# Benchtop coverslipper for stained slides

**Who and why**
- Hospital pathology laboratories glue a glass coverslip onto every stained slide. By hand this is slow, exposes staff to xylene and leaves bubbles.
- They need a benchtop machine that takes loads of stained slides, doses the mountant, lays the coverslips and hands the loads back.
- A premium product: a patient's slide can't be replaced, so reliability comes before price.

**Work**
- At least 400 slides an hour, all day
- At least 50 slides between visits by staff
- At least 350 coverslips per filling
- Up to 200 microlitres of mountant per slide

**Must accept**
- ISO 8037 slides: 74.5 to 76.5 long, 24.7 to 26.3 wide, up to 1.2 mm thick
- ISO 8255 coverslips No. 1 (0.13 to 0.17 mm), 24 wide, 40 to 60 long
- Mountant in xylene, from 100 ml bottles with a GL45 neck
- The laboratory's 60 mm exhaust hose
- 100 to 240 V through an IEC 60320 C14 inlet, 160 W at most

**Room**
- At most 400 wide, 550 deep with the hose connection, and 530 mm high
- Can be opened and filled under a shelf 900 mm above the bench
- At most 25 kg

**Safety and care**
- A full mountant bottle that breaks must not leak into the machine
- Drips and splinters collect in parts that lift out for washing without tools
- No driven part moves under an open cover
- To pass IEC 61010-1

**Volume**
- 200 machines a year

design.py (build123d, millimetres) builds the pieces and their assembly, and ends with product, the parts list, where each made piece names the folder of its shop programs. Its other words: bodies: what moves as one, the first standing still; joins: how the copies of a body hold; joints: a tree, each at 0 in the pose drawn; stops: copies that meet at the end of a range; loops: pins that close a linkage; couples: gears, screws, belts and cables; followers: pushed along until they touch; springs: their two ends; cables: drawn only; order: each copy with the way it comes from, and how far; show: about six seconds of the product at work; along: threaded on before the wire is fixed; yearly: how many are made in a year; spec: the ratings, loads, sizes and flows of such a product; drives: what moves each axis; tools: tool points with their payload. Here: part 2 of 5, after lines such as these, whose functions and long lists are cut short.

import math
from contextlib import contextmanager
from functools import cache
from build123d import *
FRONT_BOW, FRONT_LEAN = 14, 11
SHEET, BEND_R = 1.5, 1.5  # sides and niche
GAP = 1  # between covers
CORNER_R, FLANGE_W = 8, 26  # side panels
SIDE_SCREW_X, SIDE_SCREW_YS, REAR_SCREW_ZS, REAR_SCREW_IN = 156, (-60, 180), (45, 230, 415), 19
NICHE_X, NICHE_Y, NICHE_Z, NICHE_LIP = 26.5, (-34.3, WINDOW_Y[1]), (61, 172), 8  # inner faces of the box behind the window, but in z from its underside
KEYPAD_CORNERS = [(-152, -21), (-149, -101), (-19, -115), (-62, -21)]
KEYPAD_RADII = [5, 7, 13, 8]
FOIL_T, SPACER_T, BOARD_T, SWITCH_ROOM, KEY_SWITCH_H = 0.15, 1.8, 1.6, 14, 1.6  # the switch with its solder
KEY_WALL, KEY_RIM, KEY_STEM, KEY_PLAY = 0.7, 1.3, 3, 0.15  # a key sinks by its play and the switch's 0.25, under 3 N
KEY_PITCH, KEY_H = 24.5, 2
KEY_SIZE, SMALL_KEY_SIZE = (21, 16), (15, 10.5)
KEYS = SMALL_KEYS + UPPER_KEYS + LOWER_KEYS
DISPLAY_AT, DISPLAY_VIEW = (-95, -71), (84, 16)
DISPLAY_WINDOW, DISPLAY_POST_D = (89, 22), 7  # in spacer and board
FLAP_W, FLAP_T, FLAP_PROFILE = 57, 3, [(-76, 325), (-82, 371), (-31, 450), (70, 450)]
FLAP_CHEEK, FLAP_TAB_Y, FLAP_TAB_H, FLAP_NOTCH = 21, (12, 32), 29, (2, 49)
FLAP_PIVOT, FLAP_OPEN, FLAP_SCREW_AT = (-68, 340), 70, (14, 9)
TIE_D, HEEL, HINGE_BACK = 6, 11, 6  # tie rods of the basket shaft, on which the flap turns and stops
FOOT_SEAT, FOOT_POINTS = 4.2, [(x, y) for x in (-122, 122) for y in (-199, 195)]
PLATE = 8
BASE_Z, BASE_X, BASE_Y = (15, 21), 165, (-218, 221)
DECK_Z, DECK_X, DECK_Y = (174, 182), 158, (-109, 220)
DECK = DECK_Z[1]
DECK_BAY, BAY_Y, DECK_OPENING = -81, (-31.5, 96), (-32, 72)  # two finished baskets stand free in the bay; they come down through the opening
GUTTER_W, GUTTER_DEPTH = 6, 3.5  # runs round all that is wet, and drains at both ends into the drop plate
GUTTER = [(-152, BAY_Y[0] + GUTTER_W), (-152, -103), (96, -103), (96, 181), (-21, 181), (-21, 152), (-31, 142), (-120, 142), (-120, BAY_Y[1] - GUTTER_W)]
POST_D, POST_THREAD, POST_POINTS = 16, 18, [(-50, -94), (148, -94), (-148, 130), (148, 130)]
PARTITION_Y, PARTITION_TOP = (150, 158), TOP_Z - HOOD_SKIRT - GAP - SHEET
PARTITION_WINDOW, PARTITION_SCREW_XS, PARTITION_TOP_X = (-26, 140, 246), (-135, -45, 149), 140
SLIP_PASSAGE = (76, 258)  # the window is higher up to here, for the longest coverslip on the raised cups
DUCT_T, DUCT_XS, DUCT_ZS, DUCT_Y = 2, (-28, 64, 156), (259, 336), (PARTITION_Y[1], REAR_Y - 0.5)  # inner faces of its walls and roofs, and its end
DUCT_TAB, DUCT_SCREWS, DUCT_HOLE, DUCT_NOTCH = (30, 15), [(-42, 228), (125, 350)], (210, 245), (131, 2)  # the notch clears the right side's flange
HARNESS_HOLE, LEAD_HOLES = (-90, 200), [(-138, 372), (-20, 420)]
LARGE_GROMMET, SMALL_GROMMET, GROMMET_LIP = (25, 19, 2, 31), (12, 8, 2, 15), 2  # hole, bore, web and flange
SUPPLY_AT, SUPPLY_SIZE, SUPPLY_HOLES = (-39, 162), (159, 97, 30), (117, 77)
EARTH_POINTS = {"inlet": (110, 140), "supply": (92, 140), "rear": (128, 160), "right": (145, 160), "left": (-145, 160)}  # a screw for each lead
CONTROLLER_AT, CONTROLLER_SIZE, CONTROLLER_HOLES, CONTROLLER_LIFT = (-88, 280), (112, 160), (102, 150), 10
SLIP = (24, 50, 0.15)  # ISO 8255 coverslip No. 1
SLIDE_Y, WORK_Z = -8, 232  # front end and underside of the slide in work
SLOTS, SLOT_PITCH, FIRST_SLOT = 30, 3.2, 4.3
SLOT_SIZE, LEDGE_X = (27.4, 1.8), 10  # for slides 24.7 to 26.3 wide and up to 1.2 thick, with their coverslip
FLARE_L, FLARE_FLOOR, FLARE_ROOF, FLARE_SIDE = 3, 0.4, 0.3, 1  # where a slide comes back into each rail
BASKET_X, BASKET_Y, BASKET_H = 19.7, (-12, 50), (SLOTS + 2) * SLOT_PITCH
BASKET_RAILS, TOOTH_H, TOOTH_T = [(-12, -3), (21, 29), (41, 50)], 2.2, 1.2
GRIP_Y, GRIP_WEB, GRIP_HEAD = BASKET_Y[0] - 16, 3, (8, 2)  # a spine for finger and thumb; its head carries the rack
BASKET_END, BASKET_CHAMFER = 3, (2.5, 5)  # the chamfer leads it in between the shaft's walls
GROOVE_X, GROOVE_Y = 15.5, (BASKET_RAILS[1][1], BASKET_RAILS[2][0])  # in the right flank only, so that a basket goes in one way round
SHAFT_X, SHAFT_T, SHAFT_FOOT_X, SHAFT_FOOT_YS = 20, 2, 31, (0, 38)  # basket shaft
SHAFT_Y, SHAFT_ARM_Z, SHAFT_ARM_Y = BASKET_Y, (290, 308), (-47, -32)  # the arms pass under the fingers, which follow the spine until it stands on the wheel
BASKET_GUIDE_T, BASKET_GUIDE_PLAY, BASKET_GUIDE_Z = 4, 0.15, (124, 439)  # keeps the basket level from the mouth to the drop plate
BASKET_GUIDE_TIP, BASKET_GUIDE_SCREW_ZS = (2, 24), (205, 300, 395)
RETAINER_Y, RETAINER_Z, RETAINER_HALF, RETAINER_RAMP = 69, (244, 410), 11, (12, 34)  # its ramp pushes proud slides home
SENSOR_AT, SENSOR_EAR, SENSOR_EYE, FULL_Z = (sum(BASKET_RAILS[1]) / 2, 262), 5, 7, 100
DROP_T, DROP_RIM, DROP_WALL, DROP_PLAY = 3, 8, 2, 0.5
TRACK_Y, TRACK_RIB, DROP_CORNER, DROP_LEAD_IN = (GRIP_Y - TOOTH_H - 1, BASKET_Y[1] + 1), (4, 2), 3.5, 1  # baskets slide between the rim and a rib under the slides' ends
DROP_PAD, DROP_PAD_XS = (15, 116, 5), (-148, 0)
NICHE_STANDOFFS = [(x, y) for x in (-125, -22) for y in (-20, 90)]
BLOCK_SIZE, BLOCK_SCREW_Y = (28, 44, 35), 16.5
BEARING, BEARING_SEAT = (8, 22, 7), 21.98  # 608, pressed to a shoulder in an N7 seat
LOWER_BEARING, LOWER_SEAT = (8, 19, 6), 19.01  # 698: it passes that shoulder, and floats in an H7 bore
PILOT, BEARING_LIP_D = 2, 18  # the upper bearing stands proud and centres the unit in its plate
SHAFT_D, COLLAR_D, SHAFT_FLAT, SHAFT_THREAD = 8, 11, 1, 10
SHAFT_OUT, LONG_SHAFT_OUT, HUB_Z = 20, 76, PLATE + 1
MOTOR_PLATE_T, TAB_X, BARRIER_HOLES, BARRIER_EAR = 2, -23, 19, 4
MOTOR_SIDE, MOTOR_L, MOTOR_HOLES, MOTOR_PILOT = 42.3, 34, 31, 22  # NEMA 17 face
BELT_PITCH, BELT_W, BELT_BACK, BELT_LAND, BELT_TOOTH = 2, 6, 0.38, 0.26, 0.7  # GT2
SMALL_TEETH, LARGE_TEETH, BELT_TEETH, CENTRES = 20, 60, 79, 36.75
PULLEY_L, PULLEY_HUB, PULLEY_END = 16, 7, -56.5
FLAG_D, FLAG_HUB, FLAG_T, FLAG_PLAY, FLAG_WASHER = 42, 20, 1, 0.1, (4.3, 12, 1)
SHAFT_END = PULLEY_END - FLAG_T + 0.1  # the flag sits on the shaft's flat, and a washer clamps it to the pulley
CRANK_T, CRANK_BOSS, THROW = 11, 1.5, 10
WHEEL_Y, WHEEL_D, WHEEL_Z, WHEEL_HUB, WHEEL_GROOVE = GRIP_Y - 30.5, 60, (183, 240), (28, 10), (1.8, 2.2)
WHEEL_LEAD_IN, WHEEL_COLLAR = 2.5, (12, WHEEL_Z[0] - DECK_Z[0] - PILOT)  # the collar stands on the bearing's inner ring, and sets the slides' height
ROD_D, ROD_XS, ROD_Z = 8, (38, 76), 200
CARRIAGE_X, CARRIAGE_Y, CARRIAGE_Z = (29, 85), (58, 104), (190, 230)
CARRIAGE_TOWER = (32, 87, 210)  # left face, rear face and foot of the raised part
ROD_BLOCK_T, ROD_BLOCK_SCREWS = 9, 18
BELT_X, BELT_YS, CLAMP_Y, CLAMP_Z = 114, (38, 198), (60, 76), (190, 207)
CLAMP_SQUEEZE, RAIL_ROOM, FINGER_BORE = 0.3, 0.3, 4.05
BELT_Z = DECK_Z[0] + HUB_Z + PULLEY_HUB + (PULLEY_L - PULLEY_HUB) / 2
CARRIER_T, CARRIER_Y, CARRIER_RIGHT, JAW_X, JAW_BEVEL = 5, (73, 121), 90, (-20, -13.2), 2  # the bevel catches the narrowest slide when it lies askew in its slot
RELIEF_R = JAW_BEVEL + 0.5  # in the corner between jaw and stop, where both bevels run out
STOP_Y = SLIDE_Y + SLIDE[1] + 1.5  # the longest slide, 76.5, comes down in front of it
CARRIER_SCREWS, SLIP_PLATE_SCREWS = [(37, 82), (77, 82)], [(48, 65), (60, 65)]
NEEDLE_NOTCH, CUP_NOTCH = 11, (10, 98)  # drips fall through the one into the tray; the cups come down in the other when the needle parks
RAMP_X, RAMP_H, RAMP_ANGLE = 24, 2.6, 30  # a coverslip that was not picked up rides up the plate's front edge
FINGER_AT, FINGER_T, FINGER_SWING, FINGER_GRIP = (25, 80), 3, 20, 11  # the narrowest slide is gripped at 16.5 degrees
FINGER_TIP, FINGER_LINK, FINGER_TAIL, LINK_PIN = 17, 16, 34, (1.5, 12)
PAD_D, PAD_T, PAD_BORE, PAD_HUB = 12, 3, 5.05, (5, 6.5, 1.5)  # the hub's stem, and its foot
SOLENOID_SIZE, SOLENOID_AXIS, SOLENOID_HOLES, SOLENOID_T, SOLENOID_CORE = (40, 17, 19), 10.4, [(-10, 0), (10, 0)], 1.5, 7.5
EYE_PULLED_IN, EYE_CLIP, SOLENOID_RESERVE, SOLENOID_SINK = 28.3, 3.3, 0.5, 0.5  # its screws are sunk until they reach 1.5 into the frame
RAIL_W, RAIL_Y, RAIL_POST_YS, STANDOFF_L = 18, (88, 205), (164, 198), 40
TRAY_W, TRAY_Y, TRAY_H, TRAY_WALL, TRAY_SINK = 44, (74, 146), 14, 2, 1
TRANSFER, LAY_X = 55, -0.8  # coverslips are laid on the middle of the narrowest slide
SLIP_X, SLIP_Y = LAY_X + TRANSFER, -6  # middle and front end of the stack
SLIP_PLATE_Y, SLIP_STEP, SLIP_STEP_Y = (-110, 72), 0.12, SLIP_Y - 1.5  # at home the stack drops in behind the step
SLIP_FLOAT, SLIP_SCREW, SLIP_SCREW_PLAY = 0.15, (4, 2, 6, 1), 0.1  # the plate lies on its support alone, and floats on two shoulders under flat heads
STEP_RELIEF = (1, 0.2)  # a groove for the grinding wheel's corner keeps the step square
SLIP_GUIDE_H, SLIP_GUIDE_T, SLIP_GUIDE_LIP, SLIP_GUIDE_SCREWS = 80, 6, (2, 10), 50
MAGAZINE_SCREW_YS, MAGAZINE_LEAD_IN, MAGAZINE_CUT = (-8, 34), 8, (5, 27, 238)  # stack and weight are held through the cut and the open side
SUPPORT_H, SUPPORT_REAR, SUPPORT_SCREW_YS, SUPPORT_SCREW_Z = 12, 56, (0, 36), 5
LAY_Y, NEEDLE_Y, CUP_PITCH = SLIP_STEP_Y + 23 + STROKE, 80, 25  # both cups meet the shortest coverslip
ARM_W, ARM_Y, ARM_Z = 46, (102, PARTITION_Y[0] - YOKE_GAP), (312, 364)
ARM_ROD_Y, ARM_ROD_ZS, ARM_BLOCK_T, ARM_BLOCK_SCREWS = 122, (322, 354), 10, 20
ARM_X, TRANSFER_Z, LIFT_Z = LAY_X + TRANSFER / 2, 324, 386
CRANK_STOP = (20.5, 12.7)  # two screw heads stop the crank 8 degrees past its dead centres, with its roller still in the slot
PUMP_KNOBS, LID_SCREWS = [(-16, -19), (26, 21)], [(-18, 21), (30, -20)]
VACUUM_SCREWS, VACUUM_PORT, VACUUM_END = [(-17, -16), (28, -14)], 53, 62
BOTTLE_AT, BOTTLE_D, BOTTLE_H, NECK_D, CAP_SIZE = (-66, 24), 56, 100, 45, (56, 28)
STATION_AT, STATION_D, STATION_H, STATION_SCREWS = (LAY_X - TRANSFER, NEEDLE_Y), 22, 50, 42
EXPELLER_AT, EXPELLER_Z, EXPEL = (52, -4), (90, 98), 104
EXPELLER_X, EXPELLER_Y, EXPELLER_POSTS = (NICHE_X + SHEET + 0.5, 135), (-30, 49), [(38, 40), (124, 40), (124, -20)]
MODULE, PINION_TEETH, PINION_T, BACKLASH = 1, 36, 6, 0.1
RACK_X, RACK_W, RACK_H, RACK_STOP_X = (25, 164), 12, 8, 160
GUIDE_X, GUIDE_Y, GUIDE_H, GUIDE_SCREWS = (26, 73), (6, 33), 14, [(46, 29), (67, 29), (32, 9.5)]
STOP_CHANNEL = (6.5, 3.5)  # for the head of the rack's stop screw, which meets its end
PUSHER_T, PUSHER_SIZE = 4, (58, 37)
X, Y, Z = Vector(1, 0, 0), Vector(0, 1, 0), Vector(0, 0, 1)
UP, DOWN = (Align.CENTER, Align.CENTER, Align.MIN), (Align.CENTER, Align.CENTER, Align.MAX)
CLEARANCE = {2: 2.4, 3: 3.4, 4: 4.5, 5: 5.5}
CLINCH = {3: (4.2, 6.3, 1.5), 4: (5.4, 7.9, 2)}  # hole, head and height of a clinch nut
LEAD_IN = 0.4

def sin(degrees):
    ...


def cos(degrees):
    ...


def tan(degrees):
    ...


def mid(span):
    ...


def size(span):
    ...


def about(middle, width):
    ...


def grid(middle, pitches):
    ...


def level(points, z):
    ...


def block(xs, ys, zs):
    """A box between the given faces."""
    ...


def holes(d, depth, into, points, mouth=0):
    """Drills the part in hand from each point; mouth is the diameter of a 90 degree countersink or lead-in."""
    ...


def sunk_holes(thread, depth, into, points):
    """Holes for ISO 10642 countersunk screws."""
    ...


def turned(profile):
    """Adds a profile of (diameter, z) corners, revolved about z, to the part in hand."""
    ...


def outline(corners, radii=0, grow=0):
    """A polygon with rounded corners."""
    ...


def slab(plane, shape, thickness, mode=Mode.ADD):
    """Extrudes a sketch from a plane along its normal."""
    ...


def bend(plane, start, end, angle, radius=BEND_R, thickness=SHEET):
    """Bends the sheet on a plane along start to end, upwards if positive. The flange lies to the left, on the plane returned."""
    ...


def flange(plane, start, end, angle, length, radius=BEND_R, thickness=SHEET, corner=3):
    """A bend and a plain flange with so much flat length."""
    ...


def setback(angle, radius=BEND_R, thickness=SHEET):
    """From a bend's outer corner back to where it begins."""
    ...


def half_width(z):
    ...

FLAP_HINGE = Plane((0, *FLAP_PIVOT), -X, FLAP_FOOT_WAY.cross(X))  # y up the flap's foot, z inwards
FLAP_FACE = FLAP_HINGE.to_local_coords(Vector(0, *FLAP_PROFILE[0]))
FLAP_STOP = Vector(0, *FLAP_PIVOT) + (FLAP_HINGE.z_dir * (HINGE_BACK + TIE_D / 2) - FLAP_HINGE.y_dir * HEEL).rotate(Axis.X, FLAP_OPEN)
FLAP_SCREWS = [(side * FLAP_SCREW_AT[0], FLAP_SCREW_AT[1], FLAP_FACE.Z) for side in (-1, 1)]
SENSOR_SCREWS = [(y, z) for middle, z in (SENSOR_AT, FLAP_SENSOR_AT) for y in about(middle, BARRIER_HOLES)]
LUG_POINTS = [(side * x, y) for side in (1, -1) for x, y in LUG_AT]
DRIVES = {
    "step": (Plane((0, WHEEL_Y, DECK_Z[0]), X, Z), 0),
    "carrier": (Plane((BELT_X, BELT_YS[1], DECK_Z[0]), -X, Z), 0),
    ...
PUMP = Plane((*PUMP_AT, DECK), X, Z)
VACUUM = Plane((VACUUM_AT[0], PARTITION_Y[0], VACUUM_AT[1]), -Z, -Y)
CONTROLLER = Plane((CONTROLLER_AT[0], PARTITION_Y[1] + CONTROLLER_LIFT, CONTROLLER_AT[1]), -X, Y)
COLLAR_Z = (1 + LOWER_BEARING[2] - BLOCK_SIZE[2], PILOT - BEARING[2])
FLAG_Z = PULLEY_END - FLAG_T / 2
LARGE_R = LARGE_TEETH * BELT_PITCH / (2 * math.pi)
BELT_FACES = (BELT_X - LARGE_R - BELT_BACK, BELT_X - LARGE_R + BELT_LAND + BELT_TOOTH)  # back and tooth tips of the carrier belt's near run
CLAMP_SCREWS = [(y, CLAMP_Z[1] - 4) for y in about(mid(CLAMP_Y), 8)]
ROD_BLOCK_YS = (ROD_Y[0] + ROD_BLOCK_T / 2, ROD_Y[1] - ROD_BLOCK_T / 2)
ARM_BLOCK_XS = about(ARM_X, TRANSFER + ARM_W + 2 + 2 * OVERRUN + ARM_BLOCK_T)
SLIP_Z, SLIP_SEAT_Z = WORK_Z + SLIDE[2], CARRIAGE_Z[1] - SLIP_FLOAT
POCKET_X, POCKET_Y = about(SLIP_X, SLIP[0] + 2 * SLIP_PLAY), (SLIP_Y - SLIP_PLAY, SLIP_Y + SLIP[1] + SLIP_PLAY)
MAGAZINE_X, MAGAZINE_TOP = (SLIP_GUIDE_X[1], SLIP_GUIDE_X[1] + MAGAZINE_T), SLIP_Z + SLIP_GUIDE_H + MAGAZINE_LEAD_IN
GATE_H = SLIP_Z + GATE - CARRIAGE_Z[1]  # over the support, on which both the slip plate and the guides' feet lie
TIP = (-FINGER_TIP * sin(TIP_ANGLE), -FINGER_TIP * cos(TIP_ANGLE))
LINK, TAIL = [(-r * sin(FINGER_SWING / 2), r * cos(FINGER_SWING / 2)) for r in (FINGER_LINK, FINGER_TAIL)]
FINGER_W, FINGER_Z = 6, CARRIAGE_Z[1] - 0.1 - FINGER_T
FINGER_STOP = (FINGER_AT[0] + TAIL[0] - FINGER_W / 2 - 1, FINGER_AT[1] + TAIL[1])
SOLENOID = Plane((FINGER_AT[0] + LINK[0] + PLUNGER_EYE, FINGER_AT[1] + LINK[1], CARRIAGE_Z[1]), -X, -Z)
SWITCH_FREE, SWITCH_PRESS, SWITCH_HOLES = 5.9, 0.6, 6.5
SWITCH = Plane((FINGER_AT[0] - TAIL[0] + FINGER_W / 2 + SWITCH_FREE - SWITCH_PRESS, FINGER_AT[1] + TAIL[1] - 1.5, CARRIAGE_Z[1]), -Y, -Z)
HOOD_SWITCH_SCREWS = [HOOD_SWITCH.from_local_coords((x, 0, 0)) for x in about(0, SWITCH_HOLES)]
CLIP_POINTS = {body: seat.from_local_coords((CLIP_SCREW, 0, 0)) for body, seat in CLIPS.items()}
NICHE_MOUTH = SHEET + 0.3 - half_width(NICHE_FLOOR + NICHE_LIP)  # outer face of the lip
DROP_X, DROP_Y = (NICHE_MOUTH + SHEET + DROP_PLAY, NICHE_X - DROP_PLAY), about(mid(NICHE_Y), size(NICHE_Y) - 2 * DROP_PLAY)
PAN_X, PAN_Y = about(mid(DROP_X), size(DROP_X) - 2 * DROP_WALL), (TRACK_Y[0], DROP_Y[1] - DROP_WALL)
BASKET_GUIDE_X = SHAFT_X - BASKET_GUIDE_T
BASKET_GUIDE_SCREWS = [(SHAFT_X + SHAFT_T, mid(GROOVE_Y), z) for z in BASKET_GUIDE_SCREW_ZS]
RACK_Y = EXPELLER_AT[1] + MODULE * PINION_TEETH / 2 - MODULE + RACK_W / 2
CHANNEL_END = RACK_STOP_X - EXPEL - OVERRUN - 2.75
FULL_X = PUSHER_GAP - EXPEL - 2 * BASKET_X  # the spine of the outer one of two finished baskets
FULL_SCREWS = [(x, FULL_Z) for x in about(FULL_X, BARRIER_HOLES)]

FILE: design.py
@cache
def make_vapour_duct():
    """Walls the partition's window, the wet slides' way and the fan off from the controller; deck, rear panel and right side close it."""
    (left, step_x, right), (low, high), (tab_w, tab_l), (notch_x, notch) = DUCT_XS, DUCT_ZS, DUCT_TAB, DUCT_NOTCH
    edge, depth, corner, gauge = GAP / 2, size(DUCT_Y), 2 * DUCT_T, (DUCT_T, DUCT_T)

    def panel(face, length, rear=None, tab_at=None):
        """One flat of the stair; a tab between two reliefs is bent outwards, to lie on the partition."""
        corners = [(edge, 0), (depth, 0), *(rear or [(depth, length)]), (edge, length)]
        slab(face, outline(corners, [0, 0, 1, 0, CORNER_R, 0] if rear else 0), DUCT_T)
        if tab_at:
            start, end = about(tab_at, tab_w)
            slab(face, outline([(0, start - DUCT_T), (corner, start - DUCT_T), (corner, end + DUCT_T), (0, end + DUCT_T)]), DUCT_T, Mode.SUBTRACT)
            for middle in (start - DUCT_T / 2, end + DUCT_T / 2):
                holes(DUCT_T, DUCT_T, face.z_dir, [face.from_local_coords((corner, middle))])
            flange(face, (corner, start), (corner, end), -90, tab_l, *gauge)

    with BuildPart() as duct:
        face, length = Plane((left - DUCT_T, DUCT_Y[0], DECK), Y, X), low - DUCT_T - DECK
        panel(face, length, tab_at=DUCT_SCREWS[0][1] - DECK)
        for angle, flat in ((90, step_x - corner - left - DUCT_T), (-90, high - DUCT_T - low - corner)):
            face, length = bend(face, (edge, length), (depth, length), angle, *gauge), flat
            face = Plane(face.origin - Y * edge, Y, face.z_dir)
            panel(face, length)
        face, start = bend(face, (edge, length), (depth, length), 90, *gauge), step_x + DUCT_T
        rear = [(depth, notch_x - start), (depth - notch, notch_x - start), (depth - notch, right - start)]
        panel(Plane(face.origin - Y * edge, Y, face.z_dir), right - start, rear, DUCT_SCREWS[1][0] - start)
        holes(CLEARANCE[4], DUCT_T, Y, [(x, DUCT_Y[0], z) for x, z in DUCT_SCREWS])
        holes(SMALL_GROMMET[0], DUCT_T, -X, [(left, *DUCT_HOLE)])
    return duct.part


@cache
def make_output_niche():
    """A box up to the deck, which parts hands, solvent and splinters from the drives and the mains; its lip keeps the drop plate in."""
    floor, corner = Plane.XY.offset(NICHE_Z[0]), SHEET + BEND_R
    (front, rear), mouth, end = about(mid(NICHE_Y), size(NICHE_Y) - 2 * BEND_R), NICHE_MOUTH + corner, NICHE_X - BEND_R
    top = SHEET + 0.3 - half_width(NICHE_Z[1])
    length, width, height, relief = end - mouth, rear - front, size(NICHE_Z) - corner, 1
    with BuildPart() as niche:
        slab(floor, outline([(mouth, front), (end, front), (end, rear), (mouth, rear)]), SHEET)
        wall = bend(floor, (mouth + relief, rear), (end - relief, rear), 90)
        slab(wall, outline([(0, 0), (length - 2 * relief, 0), (length - 2 * relief, height), (top - mouth - relief, height)]), SHEET)
        wall = bend(floor, (end - relief, front), (mouth + relief, front), 90)
        slab(wall, outline([(0, 0), (length - 2 * relief, 0), (end - relief - top, height), (0, height)]), SHEET)
        holes(SENSOR_EYE, SHEET, -Y, [(FULL_X, NICHE_Y[0], FULL_Z)])
        holes(CLINCH[3][0], SHEET, -Y, [(x, NICHE_Y[0], z) for x, z in FULL_SCREWS])
        flange(floor, (end, rear - relief), (end, front + relief), 90, height, corner=0)
        flange(floor, (mouth, front + 3 * corner), (mouth, rear - 3 * corner), 90, NICHE_LIP - BEND_R)
        add(block(about(NICHE_X, 4 * SHEET), about(mid(GUIDE_Y), size(GUIDE_Y) + 1), about(EXPELLER_Z[1] + GUIDE_H / 2, GUIDE_H + 1)), mode=Mode.SUBTRACT)  # for the rack guide's nose
        holes(CLEARANCE[4], SHEET, Z, level(NICHE_STANDOFFS, NICHE_Z[0]))
    return niche.part


@cache
def make_flap():
    foot, knee, brow, end = [Vector(0, *p) for p in FLAP_PROFILE]
    knee_angle, brow_angle = (knee - foot).get_angle(brow - knee), (brow - knee).get_angle(end - brow)
    face, gauge = Plane(knee, -X, (brow - knee).cross(X)), (FLAP_T, FLAP_T)
    half, low, high = FLAP_W / 2 - setback(90, *gauge), setback(knee_angle, *gauge), (brow - knee).length - setback(brow_angle, *gauge)
    with BuildPart() as flap:
        slab(face, outline([(-half, low), (half, low), (half, high), (-half, high)]), FLAP_T)
        flange(face, (half, low), (-half, low), knee_angle, (knee - foot).length - low, *gauge)
        top = bend(face, (-half, high), (half, high), brow_angle, *gauge)
        along = lambda y: y - top.origin.Y
        notch_x, notch_y = half - FLAP_NOTCH[0], along(FLAP_NOTCH[1])
        slab(top, outline([(0, 0), (2 * half, 0), (2 * half, along(end.Y)), (notch_x, along(end.Y)), (notch_x, notch_y), (0, notch_y)], [0, 0, 3, 3, 3, 3]), FLAP_T)
        flange(top, (2 * half, along(FLAP_TAB_Y[1])), (2 * half, along(FLAP_TAB_Y[0])), -90, FLAP_TAB_H - FLAP_T, *gauge, corner=7)  # finger tab
        for start, stop in (((-half, low), (-half, high)), ((half, high), (half, low))):  # cheeks
            cheek = bend(face, start, stop, 90, *gauge)
            slab(cheek, outline([(0, 0), (high - low, 0), (high - low, FLAP_CHEEK), (0, FLAP_CHEEK)], [0, 0, 3, 3]), FLAP_T)
        sunk_holes(3, FLAP_T, FLAP_HINGE.z_dir, [FLAP_HINGE.from_local_coords(p) for p in FLAP_SCREWS])
    return flap.part


@cache
def make_flap_hinge():
    """Turns on one tie rod, along x through the origin; its heel meets the other."""
    front, width, half = FLAP_FACE.Z + FLAP_T, 2 * SHAFT_X - 0.6, HEEL + 3
    with BuildPart() as hinge:
        slab(Plane.YZ.offset(-width / 2), outline([(-half, front), (half, front), (half, HINGE_BACK), (-half, HINGE_BACK)], [0, 0, 4, 0]), width)
        holes(TIE_D + 0.1, width, X, [(-width / 2, 0, 0)])
        holes(3, 10, Z, [(x, y, front) for x, y, _ in FLAP_SCREWS])
    return hinge.part


# ---- Keypad
def keypad_layer(thickness, window, key_holes=0):
    with BuildPart(mode=Mode.PRIVATE) as layer:
        with BuildSketch():
            add(outline(KEYPAD_CORNERS, KEYPAD_RADII, -0.4))
            with Locations(DISPLAY_AT):
                RectangleRounded(*window, 1, mode=Mode.SUBTRACT)
            if key_holes:
                with Locations(*KEYS):
                    Circle(key_holes / 2, mode=Mode.SUBTRACT)
        extrude(amount=thickness)
    return layer.part


@cache
def make_keypad_foil():
    return keypad_layer(FOIL_T, DISPLAY_VIEW, KEY_STEM + 0.6)


@cache
def make_keypad_spacer():
    return keypad_layer(SPACER_T, DISPLAY_WINDOW, SWITCH_ROOM)


@cache
def make_panel_board():
    return keypad_layer(BOARD_T, DISPLAY_WINDOW)


def key_dome(width, height):
    """A key as a full body."""
    with BuildPart(mode=Mode.PRIVATE) as dome:
        for z, inset in ((0, 0), (KEY_H / 2, 0.3), (KEY_H * 0.85, 1.2), (KEY_H, 2.6)):
            with BuildSketch(Plane.XY.offset(z)):
                Ellipse(width / 2 - inset, height / 2 - inset)
        loft()
    return dome.part


def key(width, height):
    """A soft hollow dome, bonded on the foil by its rim; its stem passes a hole in the foil, which places it, and presses the switch."""
    stem_end = KEY_SWITCH_H + KEY_PLAY - SPACER_T - FOIL_T
    with BuildPart(mode=Mode.PRIVATE) as part:
        add(key_dome(width, height))
        for z, inset in ((0, KEY_RIM), (KEY_H - KEY_WALL, KEY_RIM + 0.6)):
            with BuildSketch(Plane.XY.offset(z)):
                Ellipse(width / 2 - inset, height / 2 - inset)
        loft(mode=Mode.SUBTRACT)
        turned([(0, stem_end), (KEY_STEM - 0.2, stem_end), (KEY_STEM, KEY_H - KEY_WALL), (0, KEY_H - KEY_WALL)])
    return part.part


@cache
def make_key():
    return key(*KEY_SIZE)


@cache
def make_small_key():
    return key(*SMALL_KEY_SIZE)


# ---- Chassis
def drive_seats(*names):
    """Pilot recess, shaft hole and screw holes for drive units, in the plate in hand."""
    for name in names:
        seat = DRIVES[name][0]
        holes(BEARING_LIP_D, PLATE, seat.z_dir, [seat.origin])
        holes(BEARING[1] + 0.1, PILOT + 0.3, seat.z_dir, [seat.origin], mouth=BEARING[1] + 0.1 + 2 * LEAD_IN)
        sunk_holes(4, PLATE, -seat.z_dir, [seat.from_local_coords((0, y, PLATE)) for y in about(0, 2 * BLOCK_SCREW_Y)])


def grommet_seats(grommet, into, points):
    """Counterbores the plate in hand down to the web that a grommet snaps over."""
    hole, _, web, rim = grommet
    holes(hole, PLATE, into, points)
    holes(rim + 2, PLATE - web, into, points)


@cache
def make_base_plate():
    low, thick = BASE_Z[0], size(BASE_Z)
    with BuildPart() as base:
        with BuildSketch(Plane.XY.offset(low)) as plan:
            with BuildLine():
                bow = ThreePointArc((-BASE_X, BASE_Y[0] + FRONT_BOW - 1), (0, BASE_Y[0]), (BASE_X, BASE_Y[0] + FRONT_BOW - 1))
                Polyline(bow @ 1, (BASE_X, BASE_Y[1]), (-BASE_X, BASE_Y[1]), bow @ 0)
            make_face()
            fillet(plan.vertices(), 5)
        extrude(amount=thick)
        holes(5, thick, Z, level(FOOT_POINTS, low))
        sunk_holes(5, thick, Z, level(POST_POINTS + EXPELLER_POSTS, low))
        holes(4, thick, Z, level(NICHE_STANDOFFS + list(EARTH_POINTS.values()) + [(x, y) for x in (-SIDE_SCREW_X, SIDE_SCREW_X) for y in SIDE_SCREW_YS], low))
        holes(CLEARANCE[4], thick, Z, level(LUG_POINTS, low))
        sunk_holes(3, thick, Z, level(grid(SUPPLY_AT, SUPPLY_HOLES), low))
    return base.part


def post(length):
    with BuildPart(mode=Mode.PRIVATE) as part:
        Cylinder(POST_D / 2, length, align=UP)
        chamfer(part.edges().filter_by(GeomType.CIRCLE), 0.5)
        holes(5, POST_THREAD, Z, [(0, 0, 0)])
        holes(5, POST_THREAD, -Z, [(0, 0, length)])
    return part.part


@cache
def make_deck_post():
    return post(DECK_Z[0] - BASE_Z[1])


@cache
def make_expeller_post():
    return post(EXPELLER_Z[0] - BASE_Z[1])


DECK_SCREWS = [(x, mid(PARTITION_Y)) for x in PARTITION_SCREW_XS], [(x, y) for x in about(mid(ROD_XS), ROD_BLOCK_SCREWS) for y in ROD_BLOCK_YS], [(mid(MAGAZINE_X), y) for y in MAGAZINE_SCREW_YS]
SHAFT_SCREWS = [(x, y) for x in (-SHAFT_FOOT_X, SHAFT_FOOT_X) for y in SHAFT_FOOT_YS]
STATION_POINTS = [(STATION_AT[0], y) for y in about(STATION_AT[1], STATION_SCREWS)]


@cache
def make_deck():
    low = DECK_Z[0]
    plan = [(-DECK_X, DECK_Y[0]), (DECK_X, DECK_Y[0]), (DECK_X, DECK_Y[1]), (-DECK_X, DECK_Y[1]), (-DECK_X, BAY_Y[1]), (DECK_BAY, BAY_Y[1]), (DECK_BAY, BAY_Y[0]), (-DECK_X, BAY_Y[0])]
    with BuildPart() as deck:
        with BuildSketch(Plane.XY.offset(low)):
            add(outline(plan, [6, 6, 6, 6, 6, 6, 6, 2]))
            with Locations((0, mid(DECK_OPENING))):
                RectangleRounded(2 * SHAFT_X + 0.4, size(DECK_OPENING), 3.5, mode=Mode.SUBTRACT)
            with Locations((BELT_X, BELT_YS[0])):  # the idler slides to tighten the belt
                SlotOverall(10, CLEARANCE[5], rotation=90, mode=Mode.SUBTRACT)
        extrude(amount=PLATE)
        drive_seats("step", "carrier", "pump")
        grommet_seats(LARGE_GROMMET, Z, level([HARNESS_HOLE], low))
        with BuildSketch(Plane.XY.offset(DECK)):  # the waste tray stands here
            with Locations((0, mid(TRAY_Y))):
                RectangleRounded(TRAY_W + 0.6, size(TRAY_Y) + 0.6, 7)
        extrude(amount=-TRAY_SINK, mode=Mode.SUBTRACT)
        with BuildSketch(Plane.XY.offset(DECK)):
            with BuildLine():
                FilletPolyline(*GUTTER, radius=GUTTER_W)
            trace(line_width=GUTTER_W)
        extrude(amount=-GUTTER_DEPTH, mode=Mode.SUBTRACT)
        sunk_holes(5, PLATE, -Z, level(POST_POINTS, DECK))
        sunk_holes(4, PLATE, Z, level(sum(DECK_SCREWS, []), low))
        sunk_holes(5, PLATE, Z, level([BOTTLE_AT], low))
        holes(4, PLATE, Z, level(SHAFT_SCREWS + STATION_POINTS + [(0, y) for y in RAIL_POST_YS], low))
        holes(5, PLATE, -Z, [PUMP.from_local_coords(p) for p in PUMP_KNOBS])
    return deck.part


ARM_BLOCK_POINTS = [(x, PARTITION_Y[1], z) for x in ARM_BLOCK_XS for z in about(mid(ARM_Z), ARM_BLOCK_SCREWS)]
CRANK_STOPS = [(x, PARTITION_Y[0], TRANSFER_Z - CRANK_STOP[1]) for x in about(ARM_X, 2 * CRANK_STOP[0])]
CONTROLLER_POINTS = [CONTROLLER.from_local_coords(p) for p in level(grid((0, 0), CONTROLLER_HOLES), -CONTROLLER_LIFT)]


@cache
def make_partition():
    (left, right, lintel), (step_x, high) = PARTITION_WINDOW, SLIP_PASSAGE
    foot, head = DECK_X, half_width(PARTITION_TOP) - 5
    face = [(-foot, DECK), (left, DECK), (left, high), (step_x, high), (step_x, lintel), (right, lintel), (right, DECK), (foot, DECK), (head, PARTITION_TOP), (-head, PARTITION_TOP)]
    with BuildPart() as partition:
        slab(Plane.XZ.offset(-PARTITION_Y[1]), outline(face, [0, 0, 6, 6, 3, 6, 0, 0, 3, 3]), PLATE)
        drive_seats("transfer", "lift", "vacuum")
        holes(CLEARANCE[4], PLATE, -Y, ARM_BLOCK_POINTS)
        holes(3, PLATE, -Y, CONTROLLER_POINTS)
        holes(4, PLATE, Y, [VACUUM.from_local_coords(p) for p in VACUUM_SCREWS] + CRANK_STOPS)
        holes(4, PLATE, -Y, [CLIP_POINTS["frame"]] + [(x, PARTITION_Y[1], z) for x, z in DUCT_SCREWS])
        holes(2, PLATE, -Y, HOOD_SWITCH_SCREWS)
        grommet_seats(SMALL_GROMMET, -Y, [(x, PARTITION_Y[1], z) for x, z in LEAD_HOLES])
        holes(4, 12, Z, level(DECK_SCREWS[0], DECK))
        holes(4, 12, -Z, [(x, mid(PARTITION_Y), PARTITION_TOP) for x in (-PARTITION_TOP_X, PARTITION_TOP_X)])
    return partition.part


@cache
def make_controller_board():
    with BuildPart() as board:
        with BuildSketch():
            RectangleRounded(*CONTROLLER_SIZE, 3)
            with GridLocations(*CONTROLLER_HOLES, 2, 2):
                Circle(1.6, mode=Mode.SUBTRACT)
        extrude(amount=BOARD_T)
    return board.part


# ---- Drive unit
@cache
def make_bearing_block():
    length = BLOCK_SIZE[2]
    with BuildPart() as part:
        Box(*BLOCK_SIZE, align=DOWN)
        fillet(part.edges().filter_by(Axis.Z), 3)
        holes(BEARING_SEAT, BEARING[2] - PILOT, -Z, [(0, 0, 0)], mouth=BEARING[1] + 2 * LEAD_IN)
        holes(LOWER_SEAT, length, -Z, [(0, 0, PILOT - BEARING[2])], mouth=LOWER_BEARING[1] + 2 * LEAD_IN)
        for z, into in ((0, -Z), (-length, Z)):
            holes(4, 12, into, [(0, y, z) for y in about(0, 2 * BLOCK_SCREW_Y)])
    return part.part


def drive_shaft(out):
    """A collar between the two bearings; a flat at each end takes a set screw, and the lower one clocks the flag too."""
    (low, high), lead = COLLAR_Z, 0.3
    with BuildPart(mode=Mode.PRIVATE) as shaft:
        turned([(0, SHAFT_END), (SHAFT_D - 2 * lead, SHAFT_END), (SHAFT_D, SHAFT_END + lead), (SHAFT_D, low), (COLLAR_D, low),
                (COLLAR_D, high), (SHAFT_D, high), (SHAFT_D, out - lead), (SHAFT_D - 2 * lead, out), (0, out)])
        holes(4, SHAFT_THREAD, Z, [(0, 0, SHAFT_END)])
        for span in ((SHAFT_END, PULLEY_END + PULLEY_HUB), (out - CRANK_T, out)):
            add(block((-SHAFT_D, SHAFT_FLAT - SHAFT_D / 2), about(0, SHAFT_D), span), mode=Mode.SUBTRACT)
    return shaft.part


@cache
def make_drive_shaft():
    return drive_shaft(SHAFT_OUT)


@cache
def make_wheel_shaft():
    return drive_shaft(LONG_SHAFT_OUT)


@cache
def make_motor_plate():
    face, half, radius = Plane.XY.offset(-BLOCK_SIZE[2] - MOTOR_PLATE_T), BLOCK_SIZE[1] / 2, MOTOR_PLATE_T
    start, end, width = TAB_X + radius, CENTRES + MOTOR_SIDE / 2 + 1, BARRIER_HOLES + 11
    with BuildPart() as plate:
        with BuildSketch(face):
            add(outline([(start, -half), (end, -half), (end, half), (start, half)], [0, 3, 3, 0]))
            Circle(BEARING_LIP_D / 2, mode=Mode.SUBTRACT)
            with GridLocations(0, 2 * BLOCK_SCREW_Y, 1, 2):
                Circle(CLEARANCE[4] / 2, mode=Mode.SUBTRACT)
            with Locations((CENTRES, 0)):  # the motor slides to tighten the belt
                SlotCenterToCenter(1.5, MOTOR_PILOT + 0.3, mode=Mode.SUBTRACT)
                with GridLocations(MOTOR_HOLES, MOTOR_HOLES, 2, 2):
                    SlotCenterToCenter(1.5, CLEARANCE[3], mode=Mode.SUBTRACT)
        extrude(amount=MOTOR_PLATE_T)
        tab = bend(face, (start, -width / 2), (start, width / 2), -90, radius, MOTOR_PLATE_T)
        (left, right), root, tip = about(width / 2, 7), tab.origin.Z - FLAG_Z - 6.5, tab.origin.Z - FLAG_Z + 5
        fork = [(0, 0), (width, 0), (width, tip), (right, tip), (right, root), (left, root), (left, tip), (0, tip)]
        slab(tab, outline(fork, [0, 0, 2, 1, 0, 0, 1, 2]), MOTOR_PLATE_T)
        holes(CLINCH[3][0], MOTOR_PLATE_T, -X, [(TAB_X, y, FLAG_Z) for y in about(0, BARRIER_HOLES)])
    return plate.part


@cache
def make_home_flag():
    """Half a disc: the barrier tells on which side of an edge the axis stands, and steps are counted from that edge."""
    with BuildPart() as flag:
        with BuildSketch() as vane:
            Circle(FLAG_D / 2)
            split(bisect_by=Plane.XZ)
            fillet(vane.vertices(), 1.5)
            Circle(FLAG_HUB / 2)
            Circle((SHAFT_D + FLAG_PLAY) / 2, mode=Mode.SUBTRACT)
            with Locations((SHAFT_FLAT - (SHAFT_D + FLAG_PLAY) / 2, 0)):  # lies on the shaft's flat
                Rectangle(2 * SHAFT_FLAT, SHAFT_D, align=(Align.MAX, Align.CENTER))
        extrude(amount=FLAG_T)
    return flag.part


def crank(throw):
    """A hub with a set screw, and a boss for the roller."""
    with BuildPart(mode=Mode.PRIVATE) as part:
        with BuildSketch():
            hub, end = 11, 5
            lean = math.degrees(math.asin((hub - end) / throw))
            with BuildLine():
                back = CenterArc((0, 0), hub, 90 - lean, 180 + 2 * lean)
                nose = CenterArc((throw, 0), end, lean - 90, 180 - 2 * lean)
                Line(back @ 1, nose @ 0)
                Line(nose @ 1, back @ 0)
            make_face()
        extrude(amount=CRANK_T)
        with Locations((throw, 0, CRANK_T)):
            Cylinder(2.6, CRANK_BOSS, align=UP)
        holes(SHAFT_D, CRANK_T, Z, [(0, 0, 0)], mouth=SHAFT_D + 2 * LEAD_IN)
        holes(3, CRANK_T + CRANK_BOSS, Z, [(throw, 0, 0)])
        holes(4, hub, X, [(-hub, 0, CRANK_T / 2)])
    return part.part


@cache
def make_eccentric():
    return crank(THROW)


@cache
def make_transfer_crank():
    return crank(TRANSFER / 2)

# ---- Baskets and their shaft
@cache
def make_basket():
    """Thirty slots between toothed rails, and a spine to hold it by; the rack on that rides in the transport wheel, the groove in its flank on the guide."""
    (width, height), inner, end, (lead_x, lead_z) = SLOT_SIZE, LEDGE_X, BASKET_END, BASKET_CHAMFER
    flared = lambda level, flare: [corner for front, rear in BASKET_RAILS for corner in ((max(front, SLIDE_Y), level), (rear - FLARE_L, level), (rear, level + flare))]
    section = outline(flared(0, -FLARE_FLOOR) + flared(height, FLARE_ROOF)[::-1])
    plan = outline([(x, y) for y, x in flared(width / 2, FLARE_SIDE) + flared(-width / 2, -FLARE_SIDE)[::-1]])
    slot = extrude(Plane.YZ * section, amount=width, both=True) & extrude(plan, amount=SLOT_PITCH, both=True)
    with BuildPart() as basket:
        with BuildSketch():
            with Locations((0, mid(BASKET_Y))):
                RectangleRounded(2 * BASKET_X, size(BASKET_Y), 2)
        extrude(amount=BASKET_H)
        add(block(about(0, 2 * inner), (SLIDE_Y, BASKET_Y[1]), (end, BASKET_H - end)), mode=Mode.SUBTRACT)
        for (_, front), (rear, _) in zip(BASKET_RAILS, BASKET_RAILS[1:]):
            add(block(about(0, 2 * BASKET_X), (front, rear), (end, BASKET_H - end)), mode=Mode.SUBTRACT)
        add(block(about(0, 2 * inner - 4), (0, BASKET_Y[1] - 8), (0, BASKET_H)), mode=Mode.SUBTRACT)  # drains
        add(block((GROOVE_X, BASKET_X), GROOVE_Y, (0, BASKET_H)), mode=Mode.SUBTRACT)
        for side in (1, -1):
            corners = [(side * BASKET_X, 0), (side * BASKET_X, lead_z), (side * (BASKET_X - lead_x), 0)]
            slab(Plane.XZ.offset(-BASKET_Y[1]), outline(corners), size(BASKET_Y), Mode.SUBTRACT)
        add([Pos(0, 0, z) * slot for z in SLOT_ZS], mode=Mode.SUBTRACT)
        add([block(about(0, GRIP_WEB), (GRIP_Y, BASKET_Y[0]), (0, BASKET_H)), block(about(0, GRIP_HEAD[0]), (GRIP_Y, GRIP_Y + GRIP_HEAD[1]), (0, BASKET_H))])
        add([block(about(0, GRIP_HEAD[0]), (GRIP_Y - TOOTH_H, GRIP_Y), about((k + 0.5) * SLOT_PITCH, TOOTH_T)) for k in range(SLOTS + 2)])
    return basket.part


SLOT_ZS = [FIRST_SLOT + k * SLOT_PITCH for k in range(SLOTS)]
BASKET_Z = WORK_Z - FIRST_SLOT
GROOVE_START = (BASKET_Z - WHEEL_Z[0] + 0.25 * SLOT_PITCH + (WHEEL_GROOVE[0] - TOOTH_T) / 2 - 0.08) % SLOT_PITCH  # the groove on +x, such that the teeth lie on its lower flank


@cache
def make_transport_wheel():
    """A worm of one start: each turn lowers the basket by one slot, down to 12 over the drop plate, and it holds without power."""
    (width, depth), length, (hub_d, hub_l), (collar_d, collar_l) = WHEEL_GROOVE, size(WHEEL_Z), WHEEL_HUB, WHEEL_COLLAR
    with BuildPart(mode=Mode.PRIVATE) as one_turn:
        with BuildSketch(Plane.XZ):
            with Locations((WHEEL_D / 2 - depth / 2 + 0.25, 0)):
                Rectangle(depth + 0.5, width)
        sweep(path=Edge.make_helix(SLOT_PITCH, SLOT_PITCH, WHEEL_D / 2), is_frenet=True)
    with BuildPart() as wheel:
        Cylinder(WHEEL_D / 2, length, align=UP, rotation=(0, 0, 45))
        chamfer(wheel.edges().filter_by(GeomType.CIRCLE), WHEEL_LEAD_IN)
        for k in range(-1, round(length / SLOT_PITCH) + 1):
            add(Pos(0, 0, GROOVE_START + k * SLOT_PITCH) * one_turn.part, mode=Mode.SUBTRACT)
        turned([(0, -collar_l), (collar_d - 2 * LEAD_IN, -collar_l), (collar_d, LEAD_IN - collar_l), (collar_d, 0), (0, 0)])  # its end leads into the seal's lip
        with Locations((0, 0, length)):
            Cylinder(hub_d / 2, hub_l, align=UP)
        holes(SHAFT_D, collar_l + length + hub_l, Z, [(0, 0, -collar_l)], mouth=SHAFT_D + 2 * LEAD_IN)
        holes(4, hub_d / 2, X, [(-hub_d / 2, 0, length + hub_l / 2)])
    return wheel.part


@cache
def shaft_wall():
    """The right wall of the basket shaft, with a foot and an arm for the flap; it leaves the basket's spine free."""
    face, (front, rear), (under, over), (knee, elbow) = Plane.YZ.offset(SHAFT_X), SHAFT_Y, SHAFT_ARM_Z, SHAFT_ARM_Y
    low, top, head, nose, lean = DECK + 2 * SHAFT_T, FLAP_PROFILE[3][1] - FLAP_T, (FLAP_PIVOT[1] - 6, FLAP_PIVOT[1] + 12), FLAP_PIVOT[0] - 6, 5
    web = [(front, low), (rear, low), (rear, top), (front, top), (front, over), (elbow, over), (elbow - 2 * lean, head[1]),
           (nose + 12, head[1]), (nose, head[1] - 9), (nose, head[0]), (knee - lean, head[0]), (knee, under), (front, under)]
    with BuildPart(mode=Mode.PRIVATE) as wall:
        slab(face, outline(web, [0, 0, 3, 3, 6, 6, 6, 6, 3, 5.5, 3, 8, 6]), SHAFT_T)
        flange(face, (rear - 5, low), (front + 4, low), 90, SHAFT_FOOT_X - SHAFT_X + 2, SHAFT_T, SHAFT_T)
        holes(CLEARANCE[4], SHAFT_T, Z, [(SHAFT_FOOT_X, y, DECK) for y in SHAFT_FOOT_YS])
        holes(CLEARANCE[3], SHAFT_T, X, [(SHAFT_X, *FLAP_PIVOT), (SHAFT_X, FLAP_STOP.Y, FLAP_STOP.Z)])
    return wall.part


@cache
def make_right_shaft_wall():
    with BuildPart() as wall:
        add(shaft_wall())
        sunk_holes(3, SHAFT_T, -X, BASKET_GUIDE_SCREWS)
    return wall.part


@cache
def make_left_shaft_wall():
    """Its back pushes the slides home and keeps them so, down to the one above the slide in work."""
    face, gauge, (low, high), (angle, length) = Plane.YZ.offset(-SHAFT_X - SHAFT_T), (SHAFT_T, SHAFT_T), RETAINER_Z, RETAINER_RAMP
    edge, (near, far), tongue = RETAINER_Y - SHAFT_T, about(SHAFT_X - SHAFT_T, 2 * RETAINER_HALF), high - CARRIAGE_Z[1] - CARRIER_T - 0.6
    with BuildPart() as wall:
        add(mirror(shaft_wall(), Plane.YZ, mode=Mode.PRIVATE))
        slab(face, outline([(SHAFT_Y[1], low), (edge, low), (edge, high), (SHAFT_Y[1], high)]), SHAFT_T)
        back = bend(face, (edge, high), (edge, low), 90, *gauge)
        slab(back, outline([(0, 0), (high - low, 0), (high - low, near), (tongue, near), (tongue, far), (0, far)], [0, 0, 0, 2, 2, 0]), SHAFT_T)
        flange(back, (0, near), (0, far), -angle, length, *gauge)
        holes(SENSOR_EYE, SHAFT_T, -X, [(-SHAFT_X, *SENSOR_AT)])
        holes(CLINCH[3][0], SHAFT_T, -X, [(-SHAFT_X, y, z) for y, z in SENSOR_SCREWS])
    return wall.part


def basket_guide(width):
    (low, top), (tip, taper), middle = BASKET_GUIDE_Z, BASKET_GUIDE_TIP, mid(GROOVE_Y)
    edge = [(width / 2, low), (width / 2, top - taper), (tip / 2, top)]
    with BuildPart(mode=Mode.PRIVATE) as guide:
        slab(Plane.YZ.offset(BASKET_GUIDE_X), outline([(middle + y, z) for y, z in edge] + [(middle - y, z) for y, z in edge[::-1]], [1, 0, 0.8, 0.8, 0, 1]), BASKET_GUIDE_T)
        holes(3, BASKET_GUIDE_T, X, [(BASKET_GUIDE_X, y, z) for _, y, z in BASKET_GUIDE_SCREWS])
    return guide.part


@cache
def make_basket_guide():
    """A ground tongue in the basket's groove; its point finds a basket that is put in 5 off its place."""
    return basket_guide(size(GROOVE_Y) - BASKET_GUIDE_PLAY)


@cache
def make_drop_plate():
    """A pan that catches what drips from the baskets and lifts out for washing; it holds two, and a sensor at the outer one reports it full."""
    rib_w, rib_h = TRACK_RIB
    with BuildPart() as pan:
        add(block(DROP_X, DROP_Y, (-DROP_T, DROP_RIM)))
        fillet(pan.edges().filter_by(Axis.Z), 4)
        for floor, ys in ((rib_h, PAN_Y), (0, TRACK_Y), (0, (TRACK_Y[1] + rib_w, PAN_Y[1]))):
            with BuildSketch(Plane.XY.offset(floor)):
                with Locations((mid(PAN_X), mid(ys))):
                    RectangleRounded(size(PAN_X), size(ys), DROP_CORNER)
            extrude(amount=DROP_RIM, mode=Mode.SUBTRACT)
        chamfer(pan.faces().sort_by(Axis.Z)[-1].inner_wires()[0].edges(), DROP_LEAD_IN)
    return pan.part


@cache
def make_drop_pad():
    """Closed-cell polyethylene foam under the drop plate; it gives about 1 as a basket lands."""
    with BuildPart() as pad:
        with BuildSketch():
            RectangleRounded(*DROP_PAD[:2], 3)
        extrude(amount=DROP_PAD[2])
    return pad.part


# ---- Expeller
@cache
def make_expeller_plate():
    with BuildPart() as plate:
        add(block(EXPELLER_X, EXPELLER_Y, EXPELLER_Z))
        fillet(plate.edges().filter_by(Axis.Z), 4)
        drive_seats("expeller")
        sunk_holes(5, PLATE, -Z, level(EXPELLER_POSTS, EXPELLER_Z[1]))
        holes(3, PLATE, -Z, level(GUIDE_SCREWS, EXPELLER_Z[1]))
    return plate.part


@cache
def make_pinion():
    """Involute teeth at 20 degrees, with a tooth on +x."""
    pitch_r = MODULE * PINION_TEETH / 2
    base_r, root_r, tip_r = pitch_r * cos(20), pitch_r - 1.25 * MODULE, pitch_r + MODULE
    involute = lambda r: math.degrees(math.tan(a := math.acos(min(base_r / r, 1))) - a)
    half_angle = lambda r: math.degrees((math.pi * MODULE / 2 - BACKLASH) / (2 * pitch_r)) + involute(pitch_r) - involute(r)
    flank = lambda side: [(r * cos(half_angle(r)), side * r * sin(half_angle(r))) for r in (root_r - 0.2, pitch_r, tip_r)]
    with BuildSketch() as tooth:
        with BuildLine():
            left, right = ThreePointArc(*flank(1)), ThreePointArc(*flank(-1))
            Line(left @ 1, right @ 1)
            Line(left @ 0, right @ 0)
        make_face()
    with BuildPart() as pinion:
        with BuildSketch():
            Circle(root_r)
            with PolarLocations(0, PINION_TEETH):
                add(tooth.sketch)
        extrude(amount=PINION_T)
        Cylinder(9, PINION_T + 7, align=UP)
        holes(SHAFT_D, PINION_T + 7, Z, [(0, 0, 0)])
        holes(4, 9, X, [(-9, 0, PINION_T + 2.8)])
    return pinion.part


RACK_GAPS = [EXPELLER_AT[0] + k * math.pi * MODULE for k in range(-2, math.ceil(EXPEL / math.pi / MODULE) + 2)]


@cache
def make_rack():
    line = MODULE - RACK_W / 2
    half = lambda depth: (math.pi * MODULE / 2 + BACKLASH) / 2 - depth * tan(20)
    with BuildPart() as rack:
        add(block(RACK_X, about(0, RACK_W), (0, RACK_H)))
        with BuildSketch():
            with Locations(*[(x, line) for x in RACK_GAPS]):
                Polygon((-half(-MODULE), -MODULE), (half(-MODULE), -MODULE), (half(1.25 * MODULE), 1.25 * MODULE), (-half(1.25 * MODULE), 1.25 * MODULE), align=None)
        extrude(amount=RACK_H, mode=Mode.SUBTRACT)
        holes(4, 11, X, [(RACK_X[0], 0, RACK_H / 2)])
        holes(3, RACK_H, Z, [(RACK_STOP_X, 0, 0)])
    return rack.part


@cache
def make_rack_guide():
    with BuildPart() as guide:
        add(block(GUIDE_X, GUIDE_Y, (0, GUIDE_H)))
        add(block(GUIDE_X, about(RACK_Y, RACK_W + 0.1), (0, RACK_H + 0.1)), mode=Mode.SUBTRACT)
        add(block(about(EXPELLER_AT[0], 34), (GUIDE_Y[0], RACK_Y), (0, RACK_H + 0.1)), mode=Mode.SUBTRACT)  # the pinion reaches in here
        with BuildSketch():
            SlotCenterPoint((GUIDE_X[1], RACK_Y), (CHANNEL_END + STOP_CHANNEL[0] / 2, RACK_Y), STOP_CHANNEL[0])
        extrude(amount=RACK_H + STOP_CHANNEL[1], mode=Mode.SUBTRACT)
        holes(CLEARANCE[3], GUIDE_H, Z, level(GUIDE_SCREWS, 0))
    return guide.part


@cache
def make_pusher():
    """Its back lies on x = 0, on the rack's end."""
    with BuildPart() as pusher:
        with BuildSketch(Plane.YZ):
            RectangleRounded(*PUSHER_SIZE, 4)
        extrude(amount=-PUSHER_T)
        sunk_holes(4, PUSHER_T, X, [(-PUSHER_T, 0, 0)])
    return pusher.part


# ---- Carrier
def rod_block(thickness, pitch, height, screws):
    """Stands on z = 0 and holds two rods, along y, by set screws."""
    top = height + 10
    with BuildPart(mode=Mode.PRIVATE) as part:
        slab(Plane.XZ.offset(-thickness / 2), outline([(-pitch / 2 - 10, 0), (pitch / 2 + 10, 0), (pitch / 2 + 10, top), (-pitch / 2 - 10, top)], [0, 0, 3, 3]), thickness)
        holes(ROD_D, thickness, Y, [(x, -thickness / 2, height) for x in about(0, pitch)], mouth=ROD_D + 2 * LEAD_IN)
        holes(4, 10, -Z, [(x, 0, top) for x in about(0, pitch)])
        holes(4, 12, Z, [(x, 0, 0) for x in about(0, screws)])
    return part.part


@cache
def make_carrier_rod_block():
    return rod_block(ROD_BLOCK_T, size(ROD_XS), ROD_Z - DECK, ROD_BLOCK_SCREWS)


@cache
def make_arm_rod_block():
    return rod_block(ARM_BLOCK_T, size(ARM_ROD_ZS), PARTITION_Y[0] - ARM_ROD_Y, ARM_BLOCK_SCREWS)


@cache
def make_carriage():
    left, rear, foot = CARRIAGE_TOWER
    with BuildPart() as carriage:
        add(block(CARRIAGE_X, CARRIAGE_Y, (CARRIAGE_Z[0], foot)))
        add(block((left, CARRIAGE_X[1]), (CARRIAGE_Y[0], rear), CARRIAGE_Z))
        add(block((CARRIAGE_X[1], BELT_FACES[0]), (CARRIAGE_Y[0], CLAMP_Y[1]), (CARRIAGE_Z[0], foot)))  # the belt is clamped against this
        fillet([e for e in carriage.edges().filter_by(Axis.Z) if (e.center().X, e.center().Y) == (CARRIAGE_X[1], CLAMP_Y[1])], 5.5)
        add(block(CARRIAGE_X, (CARRIAGE_Y[0], CARRIER_Y[0]), (SLIP_SEAT_Z, CARRIAGE_Z[1])), mode=Mode.SUBTRACT)  # clear of the slip plate
        holes(ROD_D + 2, size(CARRIAGE_Y), Y, [(x, CARRIAGE_Y[0], ROD_Z) for x in ROD_XS], mouth=ROD_D + 2 + 2 * LEAD_IN)  # H7 for bushes
        holes(4, 11, -Z, level(CARRIER_SCREWS, CARRIAGE_Z[1]))
        holes(3, 10, -Z, level(SLIP_PLATE_SCREWS, SLIP_SEAT_Z))
        holes(3, 8.5, -X, [(BELT_FACES[0], y, z) for y, z in CLAMP_SCREWS])
    return carriage.part


@cache
def make_belt_clamp():
    """Its heel lies on x = 0, against the carriage; its jaw squeezes the belt's teeth."""
    with BuildPart() as clamp:
        add(block((0, 4.5), CLAMP_Y, CLAMP_Z))
        add(block((0, size(BELT_FACES) - CLAMP_SQUEEZE), CLAMP_Y, (CLAMP_Z[0], BELT_Z + BELT_W / 2 + 0.5)), mode=Mode.SUBTRACT)
        holes(CLEARANCE[3], 4.5, X, [(0, y, z) for y, z in CLAMP_SCREWS])
    return clamp.part


@cache
def make_idler():
    """Hangs on its bearing by the lip."""
    tread, bore = 2 * (LARGE_R - BELT_LAND - BELT_TOOTH), BEARING[1] - 0.01  # M7
    with BuildPart() as idler:
        turned([(BEARING_LIP_D, -5), (42, -5), (42, -3.5), (tread, -3.5), (tread, 3.5), (42, 3.5), (42, 5), (bore + 1, 5), (bore, 4.5), (bore, -3.5), (BEARING_LIP_D, -3.5)])
    return idler.part


@cache
def make_idler_post():
    seat = BELT_Z - BEARING[2] / 2 - DECK
    with BuildPart() as part:
        turned([(5.2, 0), (COLLAR_D, 0), (COLLAR_D, seat), (SHAFT_D, seat), (SHAFT_D, seat + 6.4), (SHAFT_D - 0.8, seat + 6.8), (5.2, seat + 6.8)])
    return part.part


SOLENOID_SCREWS = [SOLENOID.from_local_coords(p) for p in level(SOLENOID_HOLES, -CARRIER_T)]
RELIEF = (JAW_X[1] - JAW_BEVEL + RELIEF_R, STOP_Y + JAW_BEVEL - RELIEF_R)
SWITCH_SCREWS = [SWITCH.from_local_coords((x, 0, 0)) for x in about(0, SWITCH_HOLES)]


@cache
def make_carrier_plate():
    """Bridges the rail; the bevels on its jaw and its stop guide each slide as it comes down."""
    (front, rear), (outer, jaw), right, low, top = CARRIER_Y, JAW_X, CARRIER_RIGHT, CARRIAGE_Z[1], CARRIAGE_Z[1] + CARRIER_T
    plan = [(outer, CARRIAGE_Y[0]), (jaw - 0.8, CARRIAGE_Y[0]), (jaw, CARRIAGE_Y[0] + 2), (jaw, STOP_Y), (9, STOP_Y), (13, front), (right, front), (right, rear),
            (CUP_NOTCH[0], rear), CUP_NOTCH, (outer, CUP_NOTCH[1])]
    with BuildPart() as plate:
        with BuildSketch(Plane.XY.offset(low)):
            add(outline(plan, [2, 0, 0, 0, 2, 3, 0, 3, 3, 5.5, 6]))
            with Locations(RELIEF):  # for the slide's corner
                Circle(RELIEF_R, mode=Mode.SUBTRACT)
            SlotCenterPoint((LAY_X, STOP_Y), (LAY_X, NEEDLE_Y), NEEDLE_NOTCH, mode=Mode.SUBTRACT)
        extrude(amount=CARRIER_T)
        slab(Plane.XZ.offset(-RELIEF[1]), outline([(jaw - JAW_BEVEL, top), (jaw, top - JAW_BEVEL), (jaw, top)]), RELIEF[1] - CARRIAGE_Y[0], Mode.SUBTRACT)
        slab(Plane.YZ.offset(RELIEF[0]), outline([(STOP_Y, top), (STOP_Y, top - JAW_BEVEL), (STOP_Y + JAW_BEVEL, top)]), -2 * RELIEF[0], Mode.SUBTRACT)
        ramp = RAMP_H / tan(RAMP_ANGLE)
        slab(Plane.YZ.offset(RAMP_X), outline([(front, top), (front, top - RAMP_H), (front + ramp, top)]), right - RAMP_X, Mode.SUBTRACT)
        add(Solid.make_cone(0, ramp, RAMP_H, Plane((RAMP_X, front, top - RAMP_H))), mode=Mode.SUBTRACT)  # where the cutter runs out
        add(block(about(0, RAIL_W + 0.8), (STOP_Y - 5, rear), (low, WORK_Z + RAIL_ROOM)), mode=Mode.SUBTRACT)
        sunk_holes(4, CARRIER_T, -Z, level(CARRIER_SCREWS, top))
        holes(CLEARANCE[3], CARRIER_T, -Z, SOLENOID_SCREWS, mouth=2.24 * 3 + 2 * SOLENOID_SINK)
        holes(3, CARRIER_T, Z, level([FINGER_AT], low))
        holes(4, CARRIER_T, Z, [CLIP_POINTS["carrier"]])
        holes(2, CARRIER_T, Z, [*SWITCH_SCREWS, (*FINGER_STOP, low)])
    return plate.part


@cache
def make_grip_finger():
    with BuildPart() as finger:
        with BuildSketch() as plan:
            Circle(5)
            for end in (TIP, TAIL):
                SlotCenterPoint((end[0] / 2, end[1] / 2), end, FINGER_W)
            fillet([v for v in plan.vertices() if abs(math.hypot(v.X, v.Y) - 5) < 0.01 and abs(v.Y) > 2], 3.5)
        extrude(amount=FINGER_T)
        holes(FINGER_BORE, FINGER_T, Z, [(0, 0, 0)])
        holes(3, FINGER_T, Z, level([TIP], 0))
        holes(LINK_PIN[0], FINGER_T, Z, level([LINK], 0))
    return finger.part


@cache
def make_pad_hub():
    stem, foot, seat = PAD_HUB
    with BuildPart() as hub:
        turned([(3.2, 0), (foot, 0), (foot, seat), (stem, seat), (stem, seat + PAD_T), (3.2, seat + PAD_T)])
    return hub.part


@cache
def make_finger_pad():
    """Bonded on its hub, under a washer; it grips the slide's edge."""
    with BuildPart() as pad:
        Cylinder(PAD_D / 2, PAD_T, align=UP)
        holes(PAD_BORE, PAD_T, Z, [(0, 0, 0)])
    return pad.part


@cache
def make_slide_rail():
    thick = WORK_Z - 0.1 - DECK - STANDOFF_L
    with BuildPart() as rail:
        profile = [(RAIL_Y[0], 0), (RAIL_Y[1], 0), (RAIL_Y[1], thick), (RAIL_Y[0] + 6, thick), (RAIL_Y[0], thick - 1.5)]  # a ramp meets the slide
        slab(Plane.YZ.offset(-RAIL_W / 2), outline(profile), RAIL_W)
        sunk_holes(4, thick, -Z, [(0, y, thick) for y in RAIL_POST_YS])
    return rail.part


@cache
def make_waste_tray():
    """Catches drips and splinters under the needle."""
    with BuildPart() as tray:
        with BuildSketch():
            RectangleRounded(TRAY_W, size(TRAY_Y), 7)
        extrude(amount=TRAY_H)
        offset(amount=-TRAY_WALL, openings=tray.faces().sort_by(Axis.Z)[-1])
    return tray.part


# ---- Coverslip feed
@cache
def make_slip_plate():
    """The step in its face pushes the lowest coverslip out from under the stack."""
    thick, (shoulder, length, head, _) = SLIP_Z - CARRIAGE_Z[1], SLIP_SCREW
    points = [(x - SLIP_X, y, thick) for x, y in SLIP_PLATE_SCREWS]
    with BuildPart() as plate:
        add(block(about(0, SLIP[0]), SLIP_PLATE_Y, (0, thick)))
        add(block(about(0, SLIP[0]), (SLIP_PLATE_Y[0], SLIP_STEP_Y), (0, thick + SLIP_STEP)))
        add(block(about(0, SLIP[0]), (SLIP_STEP_Y, SLIP_STEP_Y + STEP_RELIEF[0]), (thick - STEP_RELIEF[1], thick)), mode=Mode.SUBTRACT)
        holes(shoulder + 2 * SLIP_SCREW_PLAY, thick, -Z, points)
        holes(head + 0.5, thick - length + 2 * SLIP_FLOAT, -Z, points)
    return plate.part


SUPPORT_SCREWS = [(y, CARRIAGE_Z[1] - SUPPORT_H + SUPPORT_SCREW_Z) for y in SUPPORT_SCREW_YS]
SLIP_GUIDE_YS, SLIP_GUIDE_ZS = (POCKET_Y[0] - SLIP_GUIDE_T / 2, POCKET_Y[1] + SLIP_GUIDE_T / 2), about(CARRIAGE_Z[1] + GATE_H + SLIP_GUIDE_H / 2, SLIP_GUIDE_SCREWS)
